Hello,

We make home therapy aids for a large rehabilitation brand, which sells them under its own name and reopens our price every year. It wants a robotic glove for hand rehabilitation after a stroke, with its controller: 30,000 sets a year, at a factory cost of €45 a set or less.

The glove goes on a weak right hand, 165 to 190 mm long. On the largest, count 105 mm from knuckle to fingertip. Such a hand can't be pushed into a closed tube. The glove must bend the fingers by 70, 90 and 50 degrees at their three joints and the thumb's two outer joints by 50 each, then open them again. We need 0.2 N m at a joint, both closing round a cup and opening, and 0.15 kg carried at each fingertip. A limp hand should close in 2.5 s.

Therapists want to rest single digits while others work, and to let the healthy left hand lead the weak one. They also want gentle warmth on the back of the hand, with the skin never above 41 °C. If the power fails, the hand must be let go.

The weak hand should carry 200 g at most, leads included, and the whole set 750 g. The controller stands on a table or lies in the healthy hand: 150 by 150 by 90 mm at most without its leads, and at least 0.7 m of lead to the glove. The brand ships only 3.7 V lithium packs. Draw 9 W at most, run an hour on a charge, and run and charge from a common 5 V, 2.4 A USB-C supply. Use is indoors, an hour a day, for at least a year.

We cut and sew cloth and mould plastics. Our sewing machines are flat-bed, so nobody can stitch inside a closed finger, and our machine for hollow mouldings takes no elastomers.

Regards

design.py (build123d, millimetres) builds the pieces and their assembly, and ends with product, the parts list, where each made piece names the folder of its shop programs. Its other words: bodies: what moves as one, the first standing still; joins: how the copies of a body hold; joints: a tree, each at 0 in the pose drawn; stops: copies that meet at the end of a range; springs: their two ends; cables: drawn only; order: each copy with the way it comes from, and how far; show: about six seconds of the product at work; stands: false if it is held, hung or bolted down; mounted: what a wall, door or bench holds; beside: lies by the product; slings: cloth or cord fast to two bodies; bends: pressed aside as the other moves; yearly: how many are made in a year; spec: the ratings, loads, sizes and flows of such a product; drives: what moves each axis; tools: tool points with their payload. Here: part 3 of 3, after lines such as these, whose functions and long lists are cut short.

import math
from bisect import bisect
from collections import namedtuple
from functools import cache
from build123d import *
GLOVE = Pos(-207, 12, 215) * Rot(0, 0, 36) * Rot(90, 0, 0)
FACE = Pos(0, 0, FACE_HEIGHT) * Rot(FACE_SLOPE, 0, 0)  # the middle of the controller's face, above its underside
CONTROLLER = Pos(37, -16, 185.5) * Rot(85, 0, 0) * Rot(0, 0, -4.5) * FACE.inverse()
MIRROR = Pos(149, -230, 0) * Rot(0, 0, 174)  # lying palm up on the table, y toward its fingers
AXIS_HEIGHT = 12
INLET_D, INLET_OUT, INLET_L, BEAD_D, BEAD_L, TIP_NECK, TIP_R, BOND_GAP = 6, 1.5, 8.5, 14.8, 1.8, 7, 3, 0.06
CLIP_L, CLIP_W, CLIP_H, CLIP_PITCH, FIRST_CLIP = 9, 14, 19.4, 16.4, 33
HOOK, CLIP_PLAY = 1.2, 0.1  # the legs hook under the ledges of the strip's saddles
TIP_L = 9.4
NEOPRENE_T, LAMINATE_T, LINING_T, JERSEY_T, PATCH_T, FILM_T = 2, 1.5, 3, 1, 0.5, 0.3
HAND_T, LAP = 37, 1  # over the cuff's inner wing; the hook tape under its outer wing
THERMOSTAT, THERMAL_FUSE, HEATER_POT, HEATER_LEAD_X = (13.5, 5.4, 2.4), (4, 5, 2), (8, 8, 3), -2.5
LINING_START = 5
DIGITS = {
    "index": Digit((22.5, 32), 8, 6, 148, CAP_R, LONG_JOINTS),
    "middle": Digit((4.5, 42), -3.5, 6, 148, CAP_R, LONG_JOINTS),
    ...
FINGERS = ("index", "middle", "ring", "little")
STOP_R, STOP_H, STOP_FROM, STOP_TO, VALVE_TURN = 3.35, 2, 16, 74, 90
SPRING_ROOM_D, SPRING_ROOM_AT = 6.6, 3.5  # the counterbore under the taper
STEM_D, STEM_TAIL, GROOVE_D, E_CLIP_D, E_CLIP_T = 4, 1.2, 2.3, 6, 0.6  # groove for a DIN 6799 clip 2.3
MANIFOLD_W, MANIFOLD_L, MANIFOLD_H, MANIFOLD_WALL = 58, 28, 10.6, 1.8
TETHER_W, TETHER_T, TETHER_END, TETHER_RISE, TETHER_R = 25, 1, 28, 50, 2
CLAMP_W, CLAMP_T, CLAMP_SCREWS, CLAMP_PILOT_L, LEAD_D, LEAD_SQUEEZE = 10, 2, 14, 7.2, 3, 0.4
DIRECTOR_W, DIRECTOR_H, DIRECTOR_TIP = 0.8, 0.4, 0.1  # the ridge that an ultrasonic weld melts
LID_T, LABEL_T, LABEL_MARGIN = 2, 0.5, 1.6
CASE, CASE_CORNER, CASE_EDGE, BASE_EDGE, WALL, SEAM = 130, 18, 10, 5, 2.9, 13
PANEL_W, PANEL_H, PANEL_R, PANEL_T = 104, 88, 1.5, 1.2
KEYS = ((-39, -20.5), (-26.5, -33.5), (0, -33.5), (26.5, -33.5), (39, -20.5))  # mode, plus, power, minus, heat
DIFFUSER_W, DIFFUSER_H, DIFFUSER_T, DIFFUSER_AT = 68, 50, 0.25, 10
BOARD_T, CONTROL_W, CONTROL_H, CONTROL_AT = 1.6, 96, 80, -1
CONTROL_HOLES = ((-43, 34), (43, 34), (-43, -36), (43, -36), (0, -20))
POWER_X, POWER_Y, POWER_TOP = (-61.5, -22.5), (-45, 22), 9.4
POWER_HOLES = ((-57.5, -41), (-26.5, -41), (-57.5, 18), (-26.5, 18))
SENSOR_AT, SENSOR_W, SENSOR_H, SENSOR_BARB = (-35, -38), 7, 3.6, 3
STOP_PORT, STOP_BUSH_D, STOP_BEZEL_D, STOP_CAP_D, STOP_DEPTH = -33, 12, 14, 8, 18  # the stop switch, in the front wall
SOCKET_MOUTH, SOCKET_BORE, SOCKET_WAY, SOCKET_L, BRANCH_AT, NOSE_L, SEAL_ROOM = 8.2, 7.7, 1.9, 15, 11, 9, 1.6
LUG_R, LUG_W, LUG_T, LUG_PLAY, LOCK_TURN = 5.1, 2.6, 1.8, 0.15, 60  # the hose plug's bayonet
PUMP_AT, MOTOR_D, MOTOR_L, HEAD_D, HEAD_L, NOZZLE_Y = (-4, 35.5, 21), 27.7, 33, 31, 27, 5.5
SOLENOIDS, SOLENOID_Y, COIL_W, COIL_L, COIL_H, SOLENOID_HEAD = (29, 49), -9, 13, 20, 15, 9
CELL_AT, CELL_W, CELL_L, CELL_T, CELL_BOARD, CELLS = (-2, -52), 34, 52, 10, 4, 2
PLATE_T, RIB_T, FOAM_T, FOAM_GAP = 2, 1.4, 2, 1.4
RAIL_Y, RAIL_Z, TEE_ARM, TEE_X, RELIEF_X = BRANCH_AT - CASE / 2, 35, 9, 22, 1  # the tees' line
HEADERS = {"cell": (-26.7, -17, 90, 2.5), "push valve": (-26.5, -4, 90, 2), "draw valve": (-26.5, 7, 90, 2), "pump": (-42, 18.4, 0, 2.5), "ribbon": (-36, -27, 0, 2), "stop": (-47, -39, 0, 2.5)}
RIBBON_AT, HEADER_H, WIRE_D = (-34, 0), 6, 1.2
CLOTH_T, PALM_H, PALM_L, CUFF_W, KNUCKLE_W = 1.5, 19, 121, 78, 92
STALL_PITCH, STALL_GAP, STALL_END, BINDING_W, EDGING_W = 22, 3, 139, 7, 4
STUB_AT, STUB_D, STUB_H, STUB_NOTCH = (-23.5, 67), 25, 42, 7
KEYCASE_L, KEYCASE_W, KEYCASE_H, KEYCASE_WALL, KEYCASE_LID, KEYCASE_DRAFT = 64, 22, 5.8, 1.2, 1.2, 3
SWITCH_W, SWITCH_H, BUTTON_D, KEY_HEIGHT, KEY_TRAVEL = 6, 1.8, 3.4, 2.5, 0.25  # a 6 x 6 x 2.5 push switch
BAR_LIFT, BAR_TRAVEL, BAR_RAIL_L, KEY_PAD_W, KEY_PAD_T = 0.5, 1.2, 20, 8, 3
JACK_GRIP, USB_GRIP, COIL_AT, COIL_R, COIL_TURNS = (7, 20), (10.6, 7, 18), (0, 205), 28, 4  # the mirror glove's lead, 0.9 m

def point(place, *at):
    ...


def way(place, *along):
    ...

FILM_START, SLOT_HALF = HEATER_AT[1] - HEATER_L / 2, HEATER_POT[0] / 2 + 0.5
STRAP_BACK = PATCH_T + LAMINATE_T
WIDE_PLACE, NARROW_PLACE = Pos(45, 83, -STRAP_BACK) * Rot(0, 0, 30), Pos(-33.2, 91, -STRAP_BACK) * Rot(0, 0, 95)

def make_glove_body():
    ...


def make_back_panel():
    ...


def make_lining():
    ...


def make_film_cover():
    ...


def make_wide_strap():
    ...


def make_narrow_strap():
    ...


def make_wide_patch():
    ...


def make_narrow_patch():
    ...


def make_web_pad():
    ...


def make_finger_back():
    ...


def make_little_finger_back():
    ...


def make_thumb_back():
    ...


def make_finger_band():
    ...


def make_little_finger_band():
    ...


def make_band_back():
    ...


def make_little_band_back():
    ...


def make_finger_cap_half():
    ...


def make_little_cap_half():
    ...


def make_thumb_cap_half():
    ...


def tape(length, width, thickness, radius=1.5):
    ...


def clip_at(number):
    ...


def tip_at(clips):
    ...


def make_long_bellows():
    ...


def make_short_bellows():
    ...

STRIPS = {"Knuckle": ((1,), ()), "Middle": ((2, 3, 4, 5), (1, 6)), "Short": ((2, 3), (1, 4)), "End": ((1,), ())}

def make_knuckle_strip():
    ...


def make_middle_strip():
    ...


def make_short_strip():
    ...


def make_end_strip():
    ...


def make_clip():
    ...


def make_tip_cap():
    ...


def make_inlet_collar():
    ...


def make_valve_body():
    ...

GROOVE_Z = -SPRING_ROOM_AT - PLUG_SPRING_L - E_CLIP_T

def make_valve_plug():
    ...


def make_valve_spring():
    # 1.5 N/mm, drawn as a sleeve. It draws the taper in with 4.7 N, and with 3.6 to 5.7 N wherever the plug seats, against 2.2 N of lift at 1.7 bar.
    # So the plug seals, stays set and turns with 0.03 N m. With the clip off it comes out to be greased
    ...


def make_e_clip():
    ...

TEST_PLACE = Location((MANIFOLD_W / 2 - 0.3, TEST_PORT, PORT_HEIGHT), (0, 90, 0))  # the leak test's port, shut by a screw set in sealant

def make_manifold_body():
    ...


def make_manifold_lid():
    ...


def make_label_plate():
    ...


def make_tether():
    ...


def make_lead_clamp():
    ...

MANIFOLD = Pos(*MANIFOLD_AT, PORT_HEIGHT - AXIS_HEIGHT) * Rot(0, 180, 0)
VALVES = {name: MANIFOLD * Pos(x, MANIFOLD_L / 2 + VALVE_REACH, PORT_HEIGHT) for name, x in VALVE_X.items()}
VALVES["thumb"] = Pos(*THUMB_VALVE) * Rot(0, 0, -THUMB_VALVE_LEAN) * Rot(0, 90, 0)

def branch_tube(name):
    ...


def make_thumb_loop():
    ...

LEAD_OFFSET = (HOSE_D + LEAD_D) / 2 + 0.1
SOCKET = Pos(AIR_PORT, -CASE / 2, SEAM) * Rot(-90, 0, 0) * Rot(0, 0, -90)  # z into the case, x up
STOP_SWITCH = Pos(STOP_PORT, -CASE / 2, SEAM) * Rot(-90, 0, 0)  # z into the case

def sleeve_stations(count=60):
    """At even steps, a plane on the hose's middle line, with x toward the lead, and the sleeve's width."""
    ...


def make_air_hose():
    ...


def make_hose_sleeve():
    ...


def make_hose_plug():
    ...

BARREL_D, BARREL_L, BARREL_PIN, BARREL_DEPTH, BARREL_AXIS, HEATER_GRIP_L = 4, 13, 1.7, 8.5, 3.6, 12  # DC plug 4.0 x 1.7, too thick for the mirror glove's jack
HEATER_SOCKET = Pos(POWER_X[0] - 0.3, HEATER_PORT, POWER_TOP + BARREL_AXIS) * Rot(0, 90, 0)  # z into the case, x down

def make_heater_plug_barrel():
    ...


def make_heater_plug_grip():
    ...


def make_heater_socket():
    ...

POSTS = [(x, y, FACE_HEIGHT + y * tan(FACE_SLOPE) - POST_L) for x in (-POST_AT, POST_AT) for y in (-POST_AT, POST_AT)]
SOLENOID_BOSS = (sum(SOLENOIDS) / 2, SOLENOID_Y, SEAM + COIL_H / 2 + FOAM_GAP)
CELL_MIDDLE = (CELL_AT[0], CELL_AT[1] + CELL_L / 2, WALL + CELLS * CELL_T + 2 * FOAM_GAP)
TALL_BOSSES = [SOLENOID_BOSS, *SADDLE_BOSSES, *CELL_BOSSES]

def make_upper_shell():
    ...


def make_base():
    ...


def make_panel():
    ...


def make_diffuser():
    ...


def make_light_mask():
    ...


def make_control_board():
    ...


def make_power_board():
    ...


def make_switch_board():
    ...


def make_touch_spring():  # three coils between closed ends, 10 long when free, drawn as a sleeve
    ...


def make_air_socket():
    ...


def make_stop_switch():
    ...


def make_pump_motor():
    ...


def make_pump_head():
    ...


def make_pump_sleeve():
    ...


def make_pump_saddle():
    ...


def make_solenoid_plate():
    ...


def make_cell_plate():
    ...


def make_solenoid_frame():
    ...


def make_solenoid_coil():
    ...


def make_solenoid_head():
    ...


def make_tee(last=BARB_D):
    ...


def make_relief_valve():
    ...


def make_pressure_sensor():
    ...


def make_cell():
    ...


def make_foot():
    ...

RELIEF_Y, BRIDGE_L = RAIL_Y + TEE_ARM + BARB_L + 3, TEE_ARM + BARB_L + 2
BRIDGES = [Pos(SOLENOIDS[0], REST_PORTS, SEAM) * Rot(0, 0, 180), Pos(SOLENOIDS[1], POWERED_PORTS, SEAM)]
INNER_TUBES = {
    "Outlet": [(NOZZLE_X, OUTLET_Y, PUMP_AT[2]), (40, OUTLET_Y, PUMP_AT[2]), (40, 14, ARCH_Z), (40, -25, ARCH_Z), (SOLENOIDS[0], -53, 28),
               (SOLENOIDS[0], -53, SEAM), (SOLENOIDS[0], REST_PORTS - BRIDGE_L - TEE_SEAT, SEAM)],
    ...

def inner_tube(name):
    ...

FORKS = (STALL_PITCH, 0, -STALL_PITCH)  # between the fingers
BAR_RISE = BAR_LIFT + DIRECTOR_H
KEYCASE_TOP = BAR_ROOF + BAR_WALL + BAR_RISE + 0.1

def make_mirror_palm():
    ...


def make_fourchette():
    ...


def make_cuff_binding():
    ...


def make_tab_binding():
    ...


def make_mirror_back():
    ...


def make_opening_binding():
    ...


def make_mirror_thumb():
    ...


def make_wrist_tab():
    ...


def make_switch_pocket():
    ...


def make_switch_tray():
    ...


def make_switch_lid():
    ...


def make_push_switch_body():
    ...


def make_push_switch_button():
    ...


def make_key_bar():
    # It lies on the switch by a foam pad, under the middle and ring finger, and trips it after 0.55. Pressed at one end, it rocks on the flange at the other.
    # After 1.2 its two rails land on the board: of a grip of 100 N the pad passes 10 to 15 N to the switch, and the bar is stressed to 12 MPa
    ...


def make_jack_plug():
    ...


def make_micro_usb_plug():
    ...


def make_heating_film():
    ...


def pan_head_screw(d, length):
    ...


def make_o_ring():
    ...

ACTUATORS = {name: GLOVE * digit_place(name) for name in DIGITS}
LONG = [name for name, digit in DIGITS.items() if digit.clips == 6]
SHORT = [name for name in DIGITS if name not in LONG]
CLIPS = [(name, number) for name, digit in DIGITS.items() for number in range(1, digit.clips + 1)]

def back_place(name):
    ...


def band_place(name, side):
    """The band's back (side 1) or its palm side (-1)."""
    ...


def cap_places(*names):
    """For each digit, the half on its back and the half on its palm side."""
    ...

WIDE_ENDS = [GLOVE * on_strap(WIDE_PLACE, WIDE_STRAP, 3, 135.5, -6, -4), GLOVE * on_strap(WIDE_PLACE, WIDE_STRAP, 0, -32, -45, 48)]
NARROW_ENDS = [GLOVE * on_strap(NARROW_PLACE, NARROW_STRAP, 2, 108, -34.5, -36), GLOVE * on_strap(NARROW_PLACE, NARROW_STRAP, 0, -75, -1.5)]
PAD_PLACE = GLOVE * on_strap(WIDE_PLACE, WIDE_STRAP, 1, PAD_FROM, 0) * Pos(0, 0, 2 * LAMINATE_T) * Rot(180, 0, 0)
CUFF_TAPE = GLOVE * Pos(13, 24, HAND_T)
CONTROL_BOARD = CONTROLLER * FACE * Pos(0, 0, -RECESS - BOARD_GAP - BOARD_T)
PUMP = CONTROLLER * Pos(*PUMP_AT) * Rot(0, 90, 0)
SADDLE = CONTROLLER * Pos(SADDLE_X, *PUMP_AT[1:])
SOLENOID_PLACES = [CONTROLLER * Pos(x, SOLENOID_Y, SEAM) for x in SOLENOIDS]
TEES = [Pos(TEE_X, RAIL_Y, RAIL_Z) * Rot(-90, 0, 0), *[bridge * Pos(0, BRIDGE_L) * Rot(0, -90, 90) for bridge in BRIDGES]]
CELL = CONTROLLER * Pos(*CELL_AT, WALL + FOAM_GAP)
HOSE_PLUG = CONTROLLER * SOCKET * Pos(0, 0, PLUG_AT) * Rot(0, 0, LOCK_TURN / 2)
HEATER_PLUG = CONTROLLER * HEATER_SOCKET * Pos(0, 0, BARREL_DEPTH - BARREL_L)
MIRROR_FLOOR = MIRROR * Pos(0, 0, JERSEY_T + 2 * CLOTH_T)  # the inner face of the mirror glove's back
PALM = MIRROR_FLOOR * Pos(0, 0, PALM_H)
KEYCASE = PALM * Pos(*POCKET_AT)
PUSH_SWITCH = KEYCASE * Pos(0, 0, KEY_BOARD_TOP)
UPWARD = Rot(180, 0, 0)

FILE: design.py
MANIFOLD_LID = GLOVE * MANIFOLD * Pos(0, 0, MANIFOLD_H + DIRECTOR_H)
LEAD_CLAMP = GLOVE * MANIFOLD * Pos(0, 0, -TETHER_T) * UPWARD
LEAD_COIL, COIL_PITCH = MIRROR * Pos(*COIL_AT), LEAD_D + 0.5
JACK_PLUG = LEAD_COIL * Pos(COIL_R - 12, 8, JACK_GRIP[0] / 2) * Rot(0, -90, 0)
USB_PLUG = LEAD_COIL * Pos(COIL_R + COIL_TURNS * COIL_PITCH + 4, -16, USB_GRIP[1] / 2) * Rot(90, 0, 0)

if __name__ == "__main__":
    clip, collar, tip_cap = make_clip(), make_inlet_collar(), make_tip_cap()
    valve_body, valve_plug, valve_spring, e_clip = make_valve_body(), make_valve_plug(), make_valve_spring(), make_e_clip()
    small_screw, screw, case_screw, foot = pan_head_screw(2.2, 6.5), pan_head_screw(2.9, 9.5), pan_head_screw(2.9, 13), make_foot()
    assembly = Compound(children=[
        GLOVE * make_glove_body(),  # Glove body-1
        GLOVE * make_back_panel(),  # Back panel-1
        GLOVE * Pos(0, 0, NEOPRENE_T) * make_lining(),  # Lining-1
        GLOVE * Pos(0, 0, NEOPRENE_T + LINING_T) * make_heating_film(),  # Heating film-1
        GLOVE * Pos(0, 0, NEOPRENE_T + LINING_T + FILM_T) * make_film_cover(),  # Film cover-1
        CUFF_TAPE * tape(25, 25, LAP),  # Cuff hook tape-1
        GLOVE * WIDE_PLACE * make_wide_strap(),  # Wide strap-1
        GLOVE * NARROW_PLACE * make_narrow_strap(),  # Narrow strap-1
        PAD_PLACE * make_web_pad(),  # Web pad-1
        *[end * Pos(0, 0, -PATCH_T) * make_wide_patch() for end in WIDE_ENDS],  # Wide patch
        *[end * Pos(0, 0, -PATCH_T) * make_narrow_patch() for end in NARROW_ENDS],  # Narrow patch
        *[end * Pos(0, 0, LAMINATE_T) * tape(16, 13, PATCH_T) for end in WIDE_ENDS],  # Wide hook tape
        NARROW_ENDS[1] * Pos(0, 0, LAMINATE_T) * tape(13, 8, PATCH_T),  # Narrow hook tape-1
        NARROW_ENDS[0] * Pos(0, 0, LAMINATE_T) * tape(13, 8, STRAP_BACK),  # Padded hook tape-1
        *[back_place(name) * make_finger_back() for name in LONG],  # Finger back
        back_place("little") * make_little_finger_back(),  # Little finger back-1
        back_place("thumb") * make_thumb_back(),  # Thumb back-1
        *[band_place(name, -1) * make_finger_band() for name in LONG],  # Finger band
        band_place("little", -1) * make_little_finger_band(),  # Little finger band-1
        *[band_place(name, 1) * make_band_back() for name in LONG],  # Band back
        band_place("little", 1) * make_little_band_back(),  # Little band back-1
        *[place * make_finger_cap_half() for place in cap_places(*LONG)],  # Finger cap half
        *[place * make_little_cap_half() for place in cap_places("little")],  # Little cap half
        *[place * make_thumb_cap_half() for place in cap_places("thumb")],  # Thumb cap half
        *[place * make_knuckle_strip() for place in ACTUATORS.values()],  # Knuckle strip
        *[ACTUATORS[name] * make_middle_strip() for name in LONG],  # Middle strip
        *[ACTUATORS[name] * make_short_strip() for name in SHORT],  # Short strip
        *[place * Pos(0, 0, clip_at(DIGITS[name].clips) - FIRST_CLIP) * make_end_strip() for name, place in ACTUATORS.items()],  # End strip
        *[ACTUATORS[name] * Pos(0, AXIS_HEIGHT) * make_long_bellows() for name in LONG],  # Long bellows
        *[ACTUATORS[name] * Pos(0, AXIS_HEIGHT) * make_short_bellows() for name in SHORT],  # Short bellows
        *[place * collar for place in ACTUATORS.values()],  # Inlet collar
        *[place * Pos(0, 0, tip_at(DIGITS[name].clips)) * tip_cap for name, place in ACTUATORS.items()],  # Tip cap
        *[ACTUATORS[name] * Pos(0, 0, clip_at(number)) * clip for name, number in CLIPS],  # Clip
        GLOVE * MANIFOLD * make_manifold_body(),  # Manifold body-1
        MANIFOLD_LID * make_manifold_lid(),  # Manifold lid-1
        MANIFOLD_LID * Pos(0, 0, LID_T - LABEL_T) * make_label_plate(),  # Label plate-1
        GLOVE * MANIFOLD * Pos(0, 0, -TETHER_T) * make_tether(),  # Tether-1
        LEAD_CLAMP * make_lead_clamp(),  # Lead clamp-1
        *[LEAD_CLAMP * Pos(side * CLAMP_SCREWS / 2, 0, CLAMP_T) * pan_head_screw(2.2, 9.5) for side in (1, -1)],  # Clamp screw
        GLOVE * MANIFOLD * TEST_PLACE * pan_head_screw(2.9, 6.5),  # Test port screw-1
        *[GLOVE * place * valve_body for place in VALVES.values()],  # Valve body
        *[GLOVE * place * valve_plug for place in VALVES.values()],  # Valve plug
        *[GLOVE * place * Pos(0, 0, GROOVE_Z + E_CLIP_T) * valve_spring for place in VALVES.values()],  # Valve spring
        *[GLOVE * place * Pos(0, 0, GROOVE_Z) * e_clip for place in VALVES.values()],  # Valve E-clip
        GLOVE * branch_tube("index"),  # Index tube-1
        GLOVE * branch_tube("middle"),  # Middle tube-1
        GLOVE * branch_tube("ring"),  # Ring tube-1
        GLOVE * branch_tube("little"),  # Little tube-1
        GLOVE * branch_tube("thumb"),  # Thumb tube-1
        GLOVE * make_thumb_loop(),  # Thumb loop tube-1
        make_air_hose(),  # Air hose-1
        make_hose_sleeve(),  # Hose sleeve-1
        HOSE_PLUG * make_hose_plug(),  # Hose plug-1
        HOSE_PLUG * Pos(0, 0, NOSE_L + SEAL_ROOM / 2) * make_o_ring(),  # O-ring-1
        HEATER_PLUG * make_heater_plug_barrel(),  # Heater plug barrel-1
        HEATER_PLUG * make_heater_plug_grip(),  # Heater plug grip-1
        CONTROLLER * make_base(),  # Base-1
        CONTROLLER * make_upper_shell(),  # Upper shell-1
        CONTROLLER * FACE * make_panel(),  # Panel-1
        CONTROLLER * FACE * Pos(0, 0, -PANEL_T) * make_light_mask(),  # Light mask-1
        CONTROLLER * FACE * Pos(0, DIFFUSER_AT, -PANEL_T - DIFFUSER_T) * make_diffuser(),  # Diffuser-1
        CONTROL_BOARD * make_control_board(),  # Control board-1
        *[CONTROL_BOARD * Pos(*key, BOARD_T) * make_touch_spring() for key in KEYS],  # Touch spring
        *[CONTROL_BOARD * Pos(*hole) * UPWARD * small_screw for hole in CONTROL_HOLES],  # Control board screw
        CONTROLLER * Pos(0, 0, POWER_TOP - BOARD_T) * make_power_board(),  # Power board-1
        *[CONTROLLER * Pos(*hole, POWER_TOP) * small_screw for hole in POWER_HOLES],  # Power board screw
        CONTROLLER * HEATER_SOCKET * make_heater_socket(),  # Heater socket-1
        CONTROLLER * Pos(*SENSOR_AT, POWER_TOP) * make_pressure_sensor(),  # Pressure sensor-1
        PUMP * make_pump_motor(),  # Pump motor-1
        PUMP * make_pump_head(),  # Pump head-1
        SADDLE * Rot(0, 90, 0) * make_pump_sleeve(),  # Pump sleeve-1
        SADDLE * make_pump_saddle(),  # Pump saddle-1
        *[place * make_solenoid_frame() for place in SOLENOID_PLACES],  # Solenoid valve frame
        *[place * make_solenoid_coil() for place in SOLENOID_PLACES],  # Solenoid valve coil
        *[place * make_solenoid_head() for place in SOLENOID_PLACES],  # Solenoid valve head
        *[place * Pos(0, 0, COIL_H / 2) * tape(COIL_W - 2, 15, FOAM_T) for place in SOLENOID_PLACES],  # Solenoid pad
        CONTROLLER * Pos(*SOLENOID_BOSS) * make_solenoid_plate(),  # Solenoid plate-1
        *[CONTROLLER * Pos(*CELL_MIDDLE[:2], z) * tape(15, CELL_L - 12, FOAM_T) for z in (WALL, CELL_MIDDLE[2] - FOAM_T)],  # Foam pad
        CELL * make_cell(),  # Cell-1

        CONTROLLER * Pos(*CELL_MIDDLE) * make_cell_plate(),  # Cell plate-1
        *[CONTROLLER * Pos(x, y, top + PLATE_T) * screw for x, y, top in TALL_BOSSES],  # Screw
        CONTROLLER * SOCKET * make_air_socket(),  # Air socket-1
        CONTROLLER * STOP_SWITCH * make_stop_switch(),  # Stop switch-1
        *[CONTROLLER * place * make_tee() for place in TEES],  # Tee
        CONTROLLER * Pos(RELIEF_X, RAIL_Y, RAIL_Z) * Rot(-90, 0, 0) * make_tee(SENSOR_BARB),  # Reducing tee-1
        CONTROLLER * Pos(RELIEF_X, RELIEF_Y, RAIL_Z) * Rot(90, 0, 0) * make_relief_valve(),  # Relief valve-1
        CONTROLLER * inner_tube("Outlet"),  # Outlet tube-1
        CONTROLLER * inner_tube("Inlet"),  # Inlet tube-1
        *[CONTROLLER * bridge * inner_tube("Stub") for bridge in BRIDGES],  # Stub tube
        *[CONTROLLER * bridge * inner_tube("Cross") for bridge in BRIDGES],  # Cross tube
        CONTROLLER * inner_tube("Glove line"),  # Glove line tube-1
        CONTROLLER * inner_tube("Riser"),  # Riser tube-1
        CONTROLLER * inner_tube("Tee"),  # Tee tube-1
        CONTROLLER * inner_tube("Relief"),  # Relief tube-1
        CONTROLLER * inner_tube("Sensor"),  # Sensor tube-1
        *[CONTROLLER * Pos(x, y, top - PLATE_T) * UPWARD * case_screw for x, y, top in POSTS],  # Case screw
        *[CONTROLLER * Pos(x, y) * foot for x, y, _ in POSTS],  # Foot
        PALM * Pos(0, 0, -CLOTH_T) * make_mirror_palm(),  # Mirror palm-1
        MIRROR_FLOOR * Pos(0, 0, -CLOTH_T) * make_mirror_back(),  # Mirror back-1
        *[MIRROR_FLOOR * Pos(x + STALL_GAP / 2 + CLOTH_T, PALM_L + STALL_GAP / 2, (PALM_H - CLOTH_T) / 2) * Rot(90, -90, 0) * make_fourchette() for x in FORKS],  # Fourchette
        MIRROR_FLOOR * Pos(0, 0, -CLOTH_T - JERSEY_T) * make_opening_binding(),  # Opening binding-1
        PALM * Pos(*STUB_AT) * Rot(90, 0, 0) * Pos(0, 0, -STUB_D / 2) * make_mirror_thumb(),  # Mirror thumb-1
        PALM * make_cuff_binding(),  # Cuff binding-1
        MIRROR * Pos(0, 0, JERSEY_T) * make_wrist_tab(),  # Wrist tab-1
        MIRROR * make_tab_binding(),  # Tab binding-1
        KEYCASE * Pos(0, 0, KEYCASE_TOP + CLOTH_T) * UPWARD * make_switch_pocket(),  # Switch pocket-1
        KEYCASE * make_switch_tray(),  # Switch tray-1
        KEYCASE * Pos(0, 0, KEYCASE_WALL) * make_switch_board(),  # Switch board-1
        PUSH_SWITCH * make_push_switch_body(),  # Push switch body-1
        PUSH_SWITCH * make_push_switch_button(),  # Push switch button-1
        KEYCASE * Pos(0, 0, KEYCASE_H + DIRECTOR_H) * make_switch_lid(),  # Switch lid-1
        KEYCASE * make_key_bar(),  # Key bar-1
        PUSH_SWITCH * Pos(0, 0, KEY_HEIGHT) * tape(KEY_PAD_W, KEY_PAD_W, KEY_PAD_T),  # Key pad-1
        JACK_PLUG * make_jack_plug(),  # Jack plug-1
        USB_PLUG * make_micro_usb_plug(),  # Micro USB plug-1
    ])


# ================================================================ the product
def xyz(vector):
    return [round(v, 3) for v in vector]


def copies(name, count):
    return [f"{name}-{k + 1}" for k in range(count)]


def put(what, place, along, travel):
    """A step in which pieces come from that direction of a frame."""
    return {"put": [what] if isinstance(what, str) else what, "from": xyz(way(place, *along)), "travel": travel}


def first(*what):
    return {"put": list(what)}


def group(name, *steps):
    return {"group": name, "steps": list(steps)}


def threaded(*what):  # a tube is bent, and its ends are pushed into their sockets or onto their barbs
    return {"put": list(what), "in_place": "threaded"}


X, Y, Z, NX, NY, NZ = (1, 0, 0), (0, 1, 0), (0, 0, 1), (-1, 0, 0), (0, -1, 0), (0, 0, -1)
# At 1.5 bar, less the pull of folds, strips and cloth, a finger has 0.28 N m when straight, 0.22 round a cup at 150 degrees and 0.18 in a fist of 210;
# the little finger has 0.21 round the cup and 0.16 in a fist. At -0.6 bar a digit is opened with 0.21, or 0.13 where the cuff is worn loose.
# With all five valves open a limp hand closes in 2.5 s, at 0.6 bar, and the grip is at 1.5 bar after 6.5 s.
# The valves rest, and the glove vents, between two strokes.
RATED, PEAK, STROKE_TIME, LINE_BAR, RELIEF_BAR = 0.2, 0.25, 2.5, 1.5, 1.7  # N m at those two pressures, with the hand round a cup; seconds
PINCH = {"index knuckle": 8, "index middle joint": 75, "index end joint": 50, "thumb knuckle": 40, "thumb end joint": 35}  # the two tips touch
CUP_GRIP = 0.7  # the share of a fist that closes the hand round a cup
bodies, joins, joints, stops, springs, slings, drives, tools, flows = {"frame": []}, [], [], [], [], [], [], [], []
open_sewing, side_sewing, actuator_steps, valve_steps = [], [], [], []

for k, (name, digit) in enumerate(DIGITS.items(), 1):
    place, long = ACTUATORS[name], name in LONG
    bellows_copy = f"Long bellows-{k}" if long else f"Short bellows-{k - len(LONG)}"
    strips = [f"Knuckle strip-{k}", f"Middle strip-{k}" if long else f"Short strip-{k - len(LONG)}", f"End strip-{k}"]
    clips = [f"Clip-{CLIPS.index((name, number)) + 1}" for number in range(1, digit.clips + 1)]
    collar_copy, tip_copy = f"Inlet collar-{k}", f"Tip cap-{k}"
    carried = [[collar_copy, clips[0]], clips[1:-1], [clips[-1], tip_copy]]
    band_copy, band_back = (f"Finger band-{k}", f"Band back-{k}") if long else ("Little finger band-1", "Little band back-1")
    back_copy = f"Finger back-{k}" if long else "Little finger back-1" if name in FINGERS else "Thumb back-1"
    cap_copy, pad_copy = (f"Finger cap half-{2 * k - 2 + n}" if long else f"{name.capitalize()} cap half-{n}" for n in (1, 2))
    covers, palm_sides = ([back_copy, band_back, cap_copy], [band_copy, pad_copy]) if name in FINGERS else ([back_copy, cap_copy], [pad_copy])

    links = ["frame", *[f"{name} {link}" for link in (("proximal", "middle", "distal") if name in FINGERS else ("proximal", "distal"))]]
    bodies.update({link: [cover] for link, cover in zip(links[1:], covers)})
    bodies[links[1]] += [bellows_copy, strips[1], *carried[1]]
    bodies[links[-1]] += [pad_copy, strips[2], *carried[2]]
    slings += [[copy, "frame", links[-1]] for copy in (bellows_copy, strips[1])]
    for (joint, at, reach), cover, reaction, parent, link in zip(digit.joints, covers, (collar_copy, bellows_copy, band_copy), links, links[1:]):
        joints.append({"name": f"{name} {joint}", "type": "hinge", "on": parent, "moves": link, "at": xyz(point(place, 0, -digit.radius, at)),
                       "axis": xyz(way(place, *X)), "range": [0, reach], "flexes": cover})
        drives.append({"joint": f"{name} {joint}", "by": [reaction, cover], "rated": RATED, "peak": PEAK, "speed": reach / STROKE_TIME})
    if name in FINGERS:
        bodies[links[2]].append(band_copy)
        slings.append([pad_copy, *links[-2:]])
        joins += [[band_copy, band_back, "sew"], [pad_copy, band_copy, "sew"]]
    tools.append({"on": tip_copy, "at": xyz(point(place, 0, 0, tip_at(digit.clips) + TIP_L / 2)), "payload_kg": 0.15})

    joins += [[copy, strip, "snap"] for strip, on_strip in zip(strips, carried) for copy in on_strip]
    joins += [[a, b, "glue"] for a, b in ((bellows_copy, tip_copy), *zip(strips, strips[1:]))]
    joins += [[strips[0], "Glove body-1", "sew"], *[[strips[1], cover, "sew"] for cover in covers[:-1]], [strips[2], cap_copy, "sew"]]
    joins += [[a, b, "sew"] for a, b in zip(["Back panel-1" if name in FINGERS else "Glove body-1", *covers], [*covers, pad_copy])]

    open_sewing += [*[put(cover, place, Z, 20) for cover in covers],
                    group(f"{name} strips", first(strips[1]), put(strips[::2], place, Y, 10)), put(f"@{name} strips", place, Y, 20)]
    side_sewing += [put(copy, place, NY, 8) for copy in palm_sides]
    actuator_steps += [group(f"{name} actuator", first(bellows_copy), put(tip_copy, place, Z, 15)),
                       {"put": [f"@{name} actuator"], "path": [xyz(way(place, 0, 0, -TIP_L - 2 * CLIP_PLAY)), xyz(way(place, 0, 25, 0))]},
                       put([collar_copy, *clips], place, Y, 25)]

    valve = GLOVE * VALVES[name]
    body_copy, plug_copy, spring_copy, clip_copy = (f"Valve {piece}-{k}" for piece in ("body", "plug", "spring", "E-clip"))
    feed, branch = "Manifold body-1" if name in FINGERS else "Thumb loop tube-1", f"{name.capitalize()} tube-1"
    bodies[f"{name} valve handle"] = [plug_copy, spring_copy, clip_copy]
    joints.append({"name": f"{name} valve", "type": "hinge", "on": "frame", "moves": f"{name} valve handle", "at": xyz(valve.position),
                   "axis": xyz(way(valve, *Z)), "range": [0, VALVE_TURN], "holds_by": [plug_copy, body_copy]})
    springs.append({"copy": spring_copy, "from": ["frame", xyz(point(valve, 0, 0, -SPRING_ROOM_AT))], "to": [f"{name} valve handle", xyz(point(valve, 0, 0, GROOVE_Z + E_CLIP_T))]})
    stops += [{"joint": f"{name} valve", "at": at, "between": [plug_copy, body_copy]} for at in (0, VALVE_TURN)]
    joins += [[feed, body_copy, "glue"], [branch, body_copy, "glue"], [branch, bellows_copy, "glue"]]
    valve_steps += [group(f"{name} valve", first(body_copy), put(plug_copy, valve, Z, 20), put(spring_copy, valve, NZ, 8), put(clip_copy, valve, NX, 8))]
    flows.append({"of": "air", "bar": LINE_BAR, "in": xyz(point(HOSE_PLUG, 0, 0, NOSE_L - 1)), "out": xyz(point(place, 0, AXIS_HEIGHT, tip_at(digit.clips) + TIP_NECK - TIP_R)),
                  "open": {f"{name} valve": 0}, "shut": {f"{name} valve": VALVE_TURN}, "bore": 2})

bodies |= {"key bar": ["Key bar-1", "Key pad-1"], "switch button": ["Push switch button-1"]}  # the switch's dome lifts both
KEY_SLIDE = {"type": "slide", "on": "frame", "at": xyz(PUSH_SWITCH.position), "axis": xyz(way(KEYCASE, *NZ))}
joints += [{"name": "mirror key", "moves": "key bar", "range": [-BAR_RISE, BAR_TRAVEL], "after": {"mirror switch": KEY_TRAVEL},
            "holds_by": ["Key pad-1", "Push switch button-1"], **KEY_SLIDE},
           {"name": "mirror switch", "moves": "switch button", "range": [0, KEY_TRAVEL], "holds_by": ["Push switch button-1", "Push switch body-1"], **KEY_SLIDE}]
stops += [{"joint": "mirror key", "at": -BAR_RISE, "between": ["Key bar-1", "Switch lid-1"]}, {"joint": "mirror key", "at": BAR_TRAVEL, "between": ["Key bar-1", "Switch board-1"]},
          *[{"joint": "mirror switch", "at": at, "between": ["Push switch button-1", "Push switch body-1"]} for at in (0, KEY_TRAVEL)]]
bends = [["Key pad-1", "Push switch button-1"], ["Key pad-1", "Push switch body-1"]]
joins += [["Key pad-1", "Key bar-1", "glue"], ["Push switch body-1", "Switch board-1", "solder"]]

joins += [[a, b, "sew"] for a, b in (
    ("Back panel-1", "Glove body-1"), ("Lining-1", "Glove body-1"), ("Film cover-1", "Lining-1"), ("Cuff hook tape-1", "Glove body-1"),
    ("Web pad-1", "Wide strap-1"), ("Wide patch-1", "Wide strap-1"), ("Wide patch-2", "Wide strap-1"), ("Narrow patch-1", "Narrow strap-1"), ("Narrow patch-2", "Narrow strap-1"),
    ("Wide hook tape-1", "Wide strap-1"), ("Wide hook tape-2", "Wide strap-1"), ("Narrow hook tape-1", "Narrow strap-1"), ("Padded hook tape-1", "Narrow strap-1"),
    ("Mirror palm-1", "Mirror back-1"), ("Cuff binding-1", "Mirror palm-1"), ("Wrist tab-1", "Mirror back-1"), ("Switch pocket-1", "Mirror palm-1"),
    ("Mirror thumb-1", "Mirror palm-1"), ("Opening binding-1", "Mirror back-1"), ("Tab binding-1", "Wrist tab-1"), ("Tether-1", "Glove body-1"),
    *[(copy, panel) for copy in copies("Fourchette", len(FORKS)) for panel in ("Mirror palm-1", "Mirror back-1")])]
# The mirror glove's wrist tab is sewn at one end; its other end, like the cuff's tape, closes by hook and loop
# The straps' hook tapes grip the body's loop face, on the back and on the palm, and peel off again
joins += [[copy, "Glove body-1", "sew"] for copy in (*copies("Wide hook tape", 2), "Narrow hook tape-1", "Padded hook tape-1")]
joins += [[a, b, "glue"] for a, b in (
    ("Label plate-1", "Manifold lid-1"), ("Test port screw-1", "Manifold body-1"), ("Thumb loop tube-1", "Manifold body-1"), ("Air hose-1", "Manifold body-1"), ("Air hose-1", "Hose plug-1"),
    ("Heating film-1", "Lining-1"), ("Light mask-1", "Upper shell-1"), ("Diffuser-1", "Light mask-1"), ("Panel-1", "Light mask-1"),
    ("Stop switch-1", "Base-1"), ("Foam pad-1", "Base-1"), ("Foam pad-2", "Cell plate-1"), ("Switch tray-1", "Mirror palm-1"), ("Switch board-1", "Switch tray-1"),
    *zip(copies("Solenoid pad", 2), copies("Solenoid valve frame", 2)), *[(copy, "Base-1") for copy in copies("Foot", 4)])]
joins += [["Manifold lid-1", "Manifold body-1", "weld"], ["Switch lid-1", "Switch tray-1", "weld"]]
joins += [[copy, "Control board-1", "solder"] for copy in copies("Touch spring", len(KEYS))]
joins += [[copy, "Power board-1", "solder"] for copy in ("Heater socket-1", "Pressure sensor-1")]
joins += [["Pump sleeve-1", "Pump motor-1", "press"], ["O-ring-1", "Air socket-1", "press"], ["Hose plug-1", "Air socket-1", "snap"]]
joins += [["Heater plug barrel-1", "Heater socket-1", "press"]]  # held by the socket's contact spring, and pulled out by hand
TUBE_ENDS = {"Outlet tube-1": ("Pump head-1", "Tee-2"), "Stub tube-1": ("Tee-2", "Solenoid valve frame-1"), "Cross tube-1": ("Tee-2", "Solenoid valve frame-2"),
             "Inlet tube-1": ("Pump head-1", "Tee-3"), "Stub tube-2": ("Tee-3", "Solenoid valve head-2"), "Cross tube-2": ("Tee-3", "Solenoid valve head-1"),
             "Glove line tube-1": ("Solenoid valve head-1", "Tee-1"), "Riser tube-1": ("Air socket-1", "Tee-1"), "Tee tube-1": ("Tee-1", "Reducing tee-1"),
             "Relief tube-1": ("Reducing tee-1", "Relief valve-1"), "Sensor tube-1": ("Reducing tee-1", "Pressure sensor-1")}
joins += [[copy, end, "press"] for copy, ends in TUBE_ENDS.items() for end in ends]

K, PORTS = CONTROLLER, GLOVE * MANIFOLD
SOLENOID_COPIES = [[f"Solenoid valve {part}-{k}" for part in ("frame", "coil", "head")] for k in (1, 2)]
order = [
    # The strips are stitched on while the glove lies open and flat. The lining is made up apart with its heater, and sewn in round its edge alone.
    first("Glove body-1"), put("Back panel-1", GLOVE, Y, 20), put("Cuff hook tape-1", GLOVE, NY, 60), put("Tether-1", GLOVE, NZ, 10),
    *open_sewing,
    group("lining", first("Lining-1"), put("Heating film-1", GLOVE, Z, 10), put("Film cover-1", GLOVE, Z, 10)),
    {"put": ["@lining"], "path": [xyz(way(GLOVE, 0, 0, 10)), xyz(way(GLOVE, 0, 200, 0))]},
    *side_sewing,
    *actuator_steps,
    group("wide strap", first("Wide strap-1"), put("Wide patch-1", WIDE_ENDS[0], NZ, 5), put("Wide patch-2", WIDE_ENDS[1], NZ, 5),
          put("Wide hook tape-1", WIDE_ENDS[0], Z, 5), put("Wide hook tape-2", WIDE_ENDS[1], Z, 5), put("Web pad-1", PAD_PLACE, Z, 15)),
    put("@wide strap", GLOVE * WIDE_PLACE, X, 120),
    group("narrow strap", first("Narrow strap-1"), put("Narrow patch-1", NARROW_ENDS[0], NZ, 5), put("Narrow patch-2", NARROW_ENDS[1], NZ, 5),
          put("Padded hook tape-1", NARROW_ENDS[0], Z, 5), put("Narrow hook tape-1", NARROW_ENDS[1], Z, 5)),
    put("@narrow strap", GLOVE * NARROW_PLACE, X, 120),
    threaded(*[f"{name.capitalize()} tube-1" for name in DIGITS]),
    *valve_steps,
    group("manifold", first("Manifold body-1"), put("Manifold lid-1", PORTS, Z, 10), put("Label plate-1", PORTS, Z, 10), put("Test port screw-1", PORTS * TEST_PLACE, Z, 12),
          *[put(f"@{name} valve", PORTS, Y, 12) for name in FINGERS]),
    put("@manifold", GLOVE, NY, 30), put("Lead clamp-1", LEAD_CLAMP, Z, 10), put(copies("Clamp screw", 2), LEAD_CLAMP, Z, 15),
    put("@thumb valve", GLOVE, NY, 30), threaded("Thumb loop tube-1"),
    threaded("Air hose-1"), {"put": ["Hose sleeve-1"], "along": "Air hose-1"},
    put("Hose plug-1", HOSE_PLUG, Z, 20),
    group("controller", first("Base-1"),
          group("power board", first("Power board-1"), put(["Heater socket-1", "Pressure sensor-1"], K, Z, 15)), put("@power board", K, Z, 70),
          put(copies("Power board screw", 4), K, Z, 70), put("Foam pad-1", K, Z, 70), put("Cell-1", K, Z, 70),
          group("cell plate", first("Cell plate-1"), put("Foam pad-2", K, NZ, 5)), put("@cell plate", K, Z, 70),
          group("pump", first("Pump motor-1", "Pump head-1"), put("Pump sleeve-1", K, NX, 35)), put("@pump", K, Z, 70), put("Pump saddle-1", K, Z, 70),
          *[group(f"bridge {n}", first(f"Tee-{n + 1}"), put(f"Stub tube-{n}", K * bridge, NY, 10), put(f"Cross tube-{n}", K * bridge, NX, 10)) for n, bridge in enumerate(BRIDGES, 1)],
          group("solenoid valves", first("@bridge 1"), *[put(valve, K, Y, 12) for valve in SOLENOID_COPIES], put("@bridge 2", K, Y, 12)), put("@solenoid valves", K, Z, 70),
          group("air socket", first("Air socket-1"), put("O-ring-1", K, NY, 15)), put("@air socket", K, Z, 70), put("Stop switch-1", K, Z, 70), put(copies("Solenoid pad", 2), K, Z, 70),
          put("Solenoid plate-1", K, Z, 70), put(copies("Screw", 5), K, Z, 70),
          threaded("Outlet tube-1", "Inlet tube-1", "Glove line tube-1"), {"put": ["Tee-1"], "path": [xyz(way(K, 0, -7, 0)), xyz(way(K, 0, 0, 40))]},
          threaded("Riser tube-1"), put("Tee tube-1", K, NX, 12),
          put("Reducing tee-1", K, NX, 12), put("Relief tube-1", K, Y, 12), put("Relief valve-1", K, Y, 12), threaded("Sensor tube-1"),
          group("display", first("Control board-1"), put(copies("Touch spring", len(KEYS)), CONTROL_BOARD, Z, 15), put("Light mask-1", CONTROL_BOARD, Z, 15),
                put(copies("Control board screw", len(CONTROL_HOLES)), CONTROL_BOARD, NZ, 15)),
          group("top", first("Upper shell-1"), put("@display", K, Z, 30), put("Diffuser-1", K, Z, 10), put("Panel-1", K, Z, 10)), put("@top", K, Z, 70),
          put(copies("Case screw", 4), K, NZ, 80), put(copies("Foot", 4), K, NZ, 10)),
    put("@controller", HOSE_PLUG, Z, 20) | {"turn": {"at": xyz(HOSE_PLUG.position), "axis": xyz(way(HOSE_PLUG, *Z)), "angle": LOCK_TURN}},
    put(["Heater plug barrel-1", "Heater plug grip-1"], HEATER_PLUG, NZ, 20),
    group("mirror glove", first("Mirror palm-1"), put("Mirror thumb-1", MIRROR, Z, 10), put("Switch pocket-1", KEYCASE, Z, 15), put("Cuff binding-1", MIRROR, Z, 30),
          put(copies("Fourchette", len(FORKS)), MIRROR, NZ, 20),
          group("mirror back", first("Mirror back-1"), *[put(f"{name}-1", MIRROR, NZ, 10) for name in ("Opening binding", "Wrist tab", "Tab binding")]),
          put("@mirror back", MIRROR, NZ, 10),
          group("switch board", first("Switch board-1"), put(["Push switch body-1", "Push switch button-1"], KEYCASE, Z, 10)),
          group("key bar", first("Key bar-1"), put("Key pad-1", KEYCASE, NZ, 10)),
          group("switch", first("Switch tray-1"), put("@switch board", KEYCASE, Z, 10), put("@key bar", KEYCASE, Z, 10), put("Switch lid-1", KEYCASE, Z, 10)),
          put("@switch", KEYCASE, X, 80)),
    put("@mirror glove", MIRROR, Z, 50), put(["Jack plug-1", "Micro USB plug-1"], MIRROR, Z, 20)]


def cable(d, finish, points):
    ways = [(b - a).normalized() for a, b in zip([points[0], *points], [*points[1:], points[-1]])]
    return {"d": d, "finish": finish, "through": [["frame", xyz(at), xyz(along)] for at, along in zip(points, ways)]}


def leads(header, *courses):
    """A wire from each pin of a header on the power board, along its course in the controller."""
    x, y, turn, pitch = HEADERS[header]
    wires = []
    for k, (course, colour) in enumerate(zip(courses, ("red", "black", "yellow"))):
        pin = Pos(x, y, POWER_TOP + HEADER_H) * Rot(0, 0, turn) * Pos((k - (len(courses) - 1) / 2) * pitch, 0)
        wires.append(cable(WIRE_D, f"{colour} plastic", [point(K * pin, 0, 0, up) for up in (0, 4)] + [point(K, *at) for at in course]))
    return wires


TAG_X, COIL_SIDE, CELL_TOP = PUMP_AT[0] - MOTOR_L - 3, COIL_W / 2 - 0.5, WALL + FOAM_GAP + CELLS * CELL_T - 1
HEATER_LEAD = [*[point(GLOVE, HEATER_LEAD_X, y, NEOPRENE_T + LEAD_D / 2) for y in (FILM_START, LINING_START, 1)],
               *[point(LEAD_CLAMP, 0, y, LEAD_D / 2 - LEAD_SQUEEZE / 2) for y in (-CLAMP_W / 2 - 1, 0, CLAMP_W / 2 + 1)], point(GLOVE, -11, -38, -6),
               *[plane.origin + plane.x_dir * LEAD_OFFSET for plane, _ in sleeve_stations()[::2]],
               *[Vector(at) for at in ((7, 27, 74), (-4, 30, 87), (-20, 42, 102), (-37, 42, 118), (-50, 36, 134), (-56, 33, 151))],
               point(HEATER_PLUG, 0, 0, -HEATER_GRIP_L - 3), point(HEATER_PLUG, 0, 0, -HEATER_GRIP_L)]
MIRROR_LEAD = [point(JACK_PLUG, 0, 0, 0), point(JACK_PLUG, 0, 0, -5),
               *[point(LEAD_COIL * Rot(0, 0, -angle), COIL_R + COIL_PITCH * angle / 360, 0, LEAD_D / 2) for angle in range(15, 360 * COIL_TURNS, 30)],
               point(USB_PLUG, 0, 0, -5), point(USB_PLUG, 0, 0, 0)]
RIBBON_SLACK = ((-48, -18, 34), (-52, 6, 38), (-51, 30, 43), (-38, 40, 46), (-24, 32, 43), (-22, 16, 33), (-28, 4, 30))  # lets the upper shell lie beside the base
RIBBON = [*[point(K, *HEADERS["ribbon"][:2], POWER_TOP + HEADER_H + up) for up in (0, 8)], *[point(K, *at) for at in RIBBON_SLACK],
          *[point(CONTROL_BOARD, *RIBBON_AT, -HEADER_H - down) for down in (8, 0)]]


def made(folder, material, finish, **words):
    return {"folder": folder, "material": material, "finish": finish, **words}


def bought(name, material, finish, grams, **words):
    return {"bought": name, "material": material, "finish": finish, "grams": grams, **words}


BLUE, BLACK, WHITE = "#1238d8 fabric", "#161616 fabric", "#f2f0ea plastic"
PUMP_NAME = "diaphragm pressure and vacuum pump, 360 motor 3.7 V 1.8 A, 4 L/min, -70 to 200 kPa, with suppression capacitor"
SOLENOID_NAME = "3/2 solenoid valve 3.7 V 0.15 A, -80 to 200 kPa"
CELL_NAME = "lithium pack of two pouch cells 103450 in parallel, 3.7 V, 3.6 Ah, 20 x 34 x 52, with protection board and thermistor"
HEATER_PLUG_NAME = "DC barrel plug 4.0 x 1.7, moulded on its lead"
SWITCH_NAME = "tactile push switch EVQQ2, 6 x 6 x 2.5, 1.6 N, spring return, 15 V 20 mA"
MIRROR_LEAD_NAME = "lead 0.9 m, 3.5 jack plug to micro USB plug"
BLUE_CLOTH = ("Back panel", "Web pad", "Wide patch", "Narrow patch")
BLACK_CLOTH = ("Glove body", "Lining", "Film cover", "Mirror palm", "Mirror back", "Mirror thumb", "Opening binding", "Cuff binding", "Wrist tab", "Switch pocket",
               "Fourchette", "Tab binding", "Tether")
BLACK_ABS = ("Clip", "Lead clamp", "Inlet collar", "Tip cap", "Valve body", "Manifold body", "Manifold lid", "Hose plug", "Light mask", "Pump saddle", "Solenoid plate", "Cell plate",
             "Air socket", "Switch tray", "Switch lid", "Key bar")


def folder(name):
    return name.lower().replace(" ", "_")


product = {
    "name": "Pneumatic hand rehabilitation robot glove with pump controller and mirror glove",
    "yearly": 30000,
    "pieces": {
        **{name: made(folder(name), "fabric", BLUE) for name in BLUE_CLOTH},
        **{name: made(folder(name), "fabric", BLUE, inside=BLACK) for name in ("Wide strap", "Narrow strap")},
        **{name: made(folder(name), "fabric", BLUE, inside=BLACK, flexible=True) for name in ("Finger back", "Little finger back", "Thumb back")},
        **{name: made(folder(name), "fabric", BLUE, flexible=True)
           for name in ("Finger band", "Little finger band", "Band back", "Little band back", "Finger cap half", "Little cap half", "Thumb cap half")},
        **{name: made(folder(name), "fabric", BLACK) for name in BLACK_CLOTH},
        **{f"{kind} strip": made(folder(f"{kind} strip"), "TPU", "#1238d8 rubber", flexible=True) for kind in STRIPS},
        **{f"{kind} bellows": made(folder(f"{kind} bellows"), "PVC", "black rubber", flexible=True) for kind in ("Long", "Short")},
        **{name: made(folder(name), "ABS", "black plastic") for name in BLACK_ABS},
        **{name: made(folder(name), "ABS", WHITE) for name in ("Upper shell", "Base")},
        **{name: made(folder(name), "FR4", "green plastic") for name in ("Power board", "Switch board")},
        "Control board": made("control_board", "FR4", "black plastic"),
        "Valve plug": made("valve_plug", "acetal (POM)", WHITE),
        "Valve spring": made("valve_spring", "stainless steel 304", "stainless steel"),
        "Label plate": made("label_plate", "PC", "#2a2a2c plastic"),
        "Diffuser": made("diffuser", "PC", "#2a2a2c plastic"),  # matt diffusing film, tinted grey
        "Panel": made("panel", "PC", "#26262c clear"),
        "Pump sleeve": made("pump_sleeve", "rubber EPDM", "black rubber"),
        "Cuff hook tape": bought("hook tape 25 wide, sew-on", "fabric", BLACK, 0.4),
        "Wide hook tape": bought("moulded hook tape 16 wide, sew-on", "fabric", BLACK, 0.1),
        "Narrow hook tape": bought("moulded hook tape 8 wide, sew-on", "fabric", BLACK, 0.05),
        "Padded hook tape": bought("foam-backed hook tape 8 wide, sew-on", "fabric", BLACK, 0.1),
        "Heating film": bought("carbon heating film 3.7 V 1 W with thermostat 40 C and thermal fuse", "PET", "black plastic", 2, flexible=True),
        **{f"{name} tube": bought("polyurethane tube 5 x 3", "TPU", "black rubber", grams, flexible=True)
           for name, grams in (("Index", 0.5), ("Middle", 0.7), ("Ring", 0.6), ("Little", 0.5), ("Thumb", 0.6), ("Thumb loop", 1.2))},
        "Air hose": bought("polyurethane tube 6 x 4", "TPU", "black rubber", 15, flexible=True),
        "Hose sleeve": bought("woven polyester sleeving, 20 laid flat", "fabric", BLACK, 6, flexible=True),
        **{f"{name} tube": bought("silicone tube 6 x 3", "silicone", "#e4e2da rubber", grams, flexible=True)
           for name, grams in zip(INNER_TUBES, (3, 0.9, 0.3, 0.7, 1.7, 0.6, 0.4, 0.3))},
        "Sensor tube": bought("silicone tube 5 x 2.5", "silicone", "#e4e2da rubber", 1.1, flexible=True),
        "O-ring": bought("O-ring 4 x 2, silicone 40 Shore A", "silicone", "black rubber", 0.07),
        "Heater plug barrel": bought(HEATER_PLUG_NAME, "brass C360", "nickel", 0.8),
        "Heater plug grip": bought(HEATER_PLUG_NAME, "PVC", "black rubber", 0.8),
        **{name: bought(MIRROR_LEAD_NAME, "PVC", "black rubber", 2) for name in ("Jack plug", "Micro USB plug")},
        "Heater socket": bought("DC power jack for a 4.0 x 1.7 plug, solder-in, 1 A", "PBT-GF30", "black plastic", 0.8),
        "Push switch body": bought(SWITCH_NAME, "PA6", "black plastic", 0.2),
        "Push switch button": bought(SWITCH_NAME, "PA6", "black plastic", 0.04),
        "Pressure sensor": bought("pressure sensor XGZP6859D, -100 to 200 kPa", "PPS-GF40", "black plastic", 0.5),
        "Stop switch": bought("latching push switch, 12 bush, opens when pushed in, 3 A 12 V DC", "PA6", "#c8201c plastic", 5),
        "Touch spring": bought("touch key spring, wire 0.5, 10.6 across, free length 10, solder-on", "spring steel", "nickel", 0.25),
        "Pump motor": bought(PUMP_NAME, "mild steel S235", "zinc steel", 62),
        "Pump head": bought(PUMP_NAME, "ABS", "#d8d8d2 plastic", 22),
        "Solenoid valve frame": bought(SOLENOID_NAME, "mild steel S235", "zinc steel", 6),
        "Solenoid valve coil": bought(SOLENOID_NAME, "copper", "#2a56b0 plastic", 8),
        "Solenoid valve head": bought(SOLENOID_NAME, "PA6", "#e8e6dc plastic", 2),
        "Relief valve": bought(f"relief valve {RELIEF_BAR} bar, barbed for 3 bore", "acetal (POM)", "#e8e6dc plastic", 1.5),
        "Tee": bought("barbed tee for 3 bore", "PP", "#e8e6dc plastic", 0.4),
        "Reducing tee": bought("barbed tee for 3, 3 and 2.5 bore", "PP", "#e8e6dc plastic", 0.4),
        "Cell": bought(CELL_NAME, "aluminium 1050-H14", "aluminium", 68),
        "Foam pad": bought("self-adhesive foam tape 15 x 2", "foam", "#3a3a3a rubber", 0.15),
        "Solenoid pad": bought("self-adhesive foam tape 15 x 2", "foam", "#3a3a3a rubber", 0.04),
        "Key pad": bought("self-adhesive pad 8 x 8 x 3, firm microcellular urethane", "foam", "#3a3a3a rubber", 0.08),
        "Foot": bought("self-adhesive rubber foot 12 x 3.5, 2 kg", "rubber", "#e4e2da rubber", 0.36),
        "Test port screw": {"bought": "TAPPING 2.9x6.5"},
        "Valve E-clip": {"bought": "DIN6799 2.3"},
        "Clamp screw": {"bought": "TAPPING 2.2x9.5"},
        "Screw": {"bought": "TAPPING 2.9x9.5"},
        "Case screw": {"bought": "TAPPING 2.9x13"},
        "Control board screw": {"bought": "TAPPING 2.2x6.5"},
        "Power board screw": {"bought": "TAPPING 2.2x6.5"}},
    "bodies": bodies, "joins": joins, "joints": joints, "stops": stops, "springs": springs, "slings": slings, "bends": bends, "drives": drives, "tools": tools, "order": order,
    # Rails: 5 V 2.4 A from the USB-C socket to the BQ25601, which runs the unit and charges with the rest, 2 A at most and full in 2.5 hours;
    # 3.7 V, 2.4 A at most, from the protected pack through a 3 A resettable fuse and the charger's cell switch: its 13.3 Wh last 80 minutes at 9 W;
    # 5 V 0.1 A from a TPS613222A step-up converter, for the control board, its display and the sensor.
    # Pump 1.8 A, one solenoid valve at a time 0.15 A, heater 0.3 A: each on its own AO3400A (the pump on two) and its own pair of wires, the coils with flyback diodes.
    # The heater's socket and lead have a 0.5 A resettable fuse of their own, and a diode that blocks a wrong adapter; a suppressor clamps the 3.7 V rail.
    # The pressure sensor (I2C), the mirror glove's jack and the four gates reach the ATtiny1616 by the ten-way ribbon, which also feeds the control board.
    # The ribbon's charge line is low while the cell charges, and else carries its voltage, read between strokes: the unit warns at 3.6 V and ends the session at 3.4 V.
    # Above 3.7 V the pump is pulsed, down to 80% of the time at 4.2 V, which keeps the draw under 9 W.
    # The stop switch breaks the 3.7 V feed to the pump and both solenoid valves, and the resting valves let pressure or vacuum out of the glove.
    # The sensor then shows a stroke without pressure or vacuum: the program drops all four gates, and only the power key starts a new session.
    # The power key drops all four gates, and so lets the hand go too. A flat cell does the same,
    # and so does a hung program: the processor's watchdog resets it, and each gate has a pull-down.
    "cables": [
        *leads("cell", *[[(-22 + k, -11 + 2 * k, 29), (-15 + 2 * k, -2, CELL_TOP + 5), (-15 + 2 * k, -2, CELL_TOP)] for k in range(3)]),
        *leads("pump", *[[(-47, 26 + 6 * k, 24), (TAG_X - 4, y, PUMP_AT[2]), (TAG_X, y, PUMP_AT[2])] for k, y in enumerate((PUMP_AT[1] - 8.5, PUMP_AT[1] + 8.5))]),
        *leads("draw valve", *[[(-21, y + 14, 23), (-13, y + 15, 21), (-4, y + 20, 19), (10, y + 21, 19), (18, y + 10, 16),
                                (SOLENOIDS[0] - COIL_SIDE - 4, y + 1, SEAM), (SOLENOIDS[0] - COIL_SIDE, y, SEAM)] for y in (SOLENOID_Y + 1, SOLENOID_Y + 3)]),
        *leads("push valve", *[[(-20, y + 19, 30), (-4, y + 11, 31), (20, y, 28), (54, y, 27), (59.5, y, 21), (SOLENOIDS[1] + COIL_SIDE + 3, y, SEAM), (SOLENOIDS[1] + COIL_SIDE, y, SEAM)]
                               for y in (SOLENOID_Y - 6, SOLENOID_Y - 4)]),
        *leads("stop", *[[(STOP_PORT + x - 9, -45, SEAM + rise), (STOP_PORT + x, STOP_DEPTH - 1.5 - CASE / 2, SEAM + 6), (STOP_PORT + x, STOP_DEPTH - 1.5 - CASE / 2, SEAM + 0.3)]
                         for x, rise in ((2.5, 12), (-2.5, 7))]),
        cable(4, "grey plastic", RIBBON),
        cable(LEAD_D, "black rubber", HEATER_LEAD),
        cable(LEAD_D, "black rubber", MIRROR_LEAD)],
    "show": [
        {"light": True, "seconds": 0.2},
        {"move": {f"{name} valve": VALVE_TURN for name in FINGERS[1:]}, "seconds": 0.4},
        {"move": PINCH, "seconds": STROKE_TIME},
        {"move": {joint: 0.7 * angle for joint, angle in PINCH.items()} | {f"{name} valve": 0 for name in FINGERS[1:]}, "seconds": 0.3 * STROKE_TIME},
        {"move": {f"{name} {joint}": CUP_GRIP * reach for name in FINGERS for joint, _, reach in DIGITS[name].joints}
                 | {"thumb knuckle": 20, "thumb end joint": 30, "mirror key": BAR_TRAVEL, "mirror switch": KEY_TRAVEL}, "seconds": CUP_GRIP * STROKE_TIME},
        {"move": {f"{name} {joint}": 0 for name, digit in DIGITS.items() for joint, _, _ in digit.joints} | {"mirror key": 0, "mirror switch": 0},
         "seconds": CUP_GRIP * STROKE_TIME}],
    "stands": False,
    "mounted": ["Glove body-1", "Base-1"],
    "beside": [f"{name}-1" for name in ("Mirror palm", "Mirror back", "Mirror thumb", "Opening binding", "Cuff binding", "Wrist tab", "Tab binding", "Switch pocket", "Switch tray",
                                         "Switch board", "Push switch body", "Push switch button", "Switch lid", "Key bar", "Key pad", "Jack plug", "Micro USB plug")]
              + copies("Fourchette", len(FORKS)),
    # The mass is an estimate: 455 for the controller, 180 for the glove with its hose, 35 for the mirror glove.
    "spec": {"grams": 670, "volts": 3.7, "watts": 9, "run_hours": 1, "flows": flows, "loads": [{"in": "Manifold body-1", "bar": RELIEF_BAR}], "hot": {"Heating film-1": 41}},
}
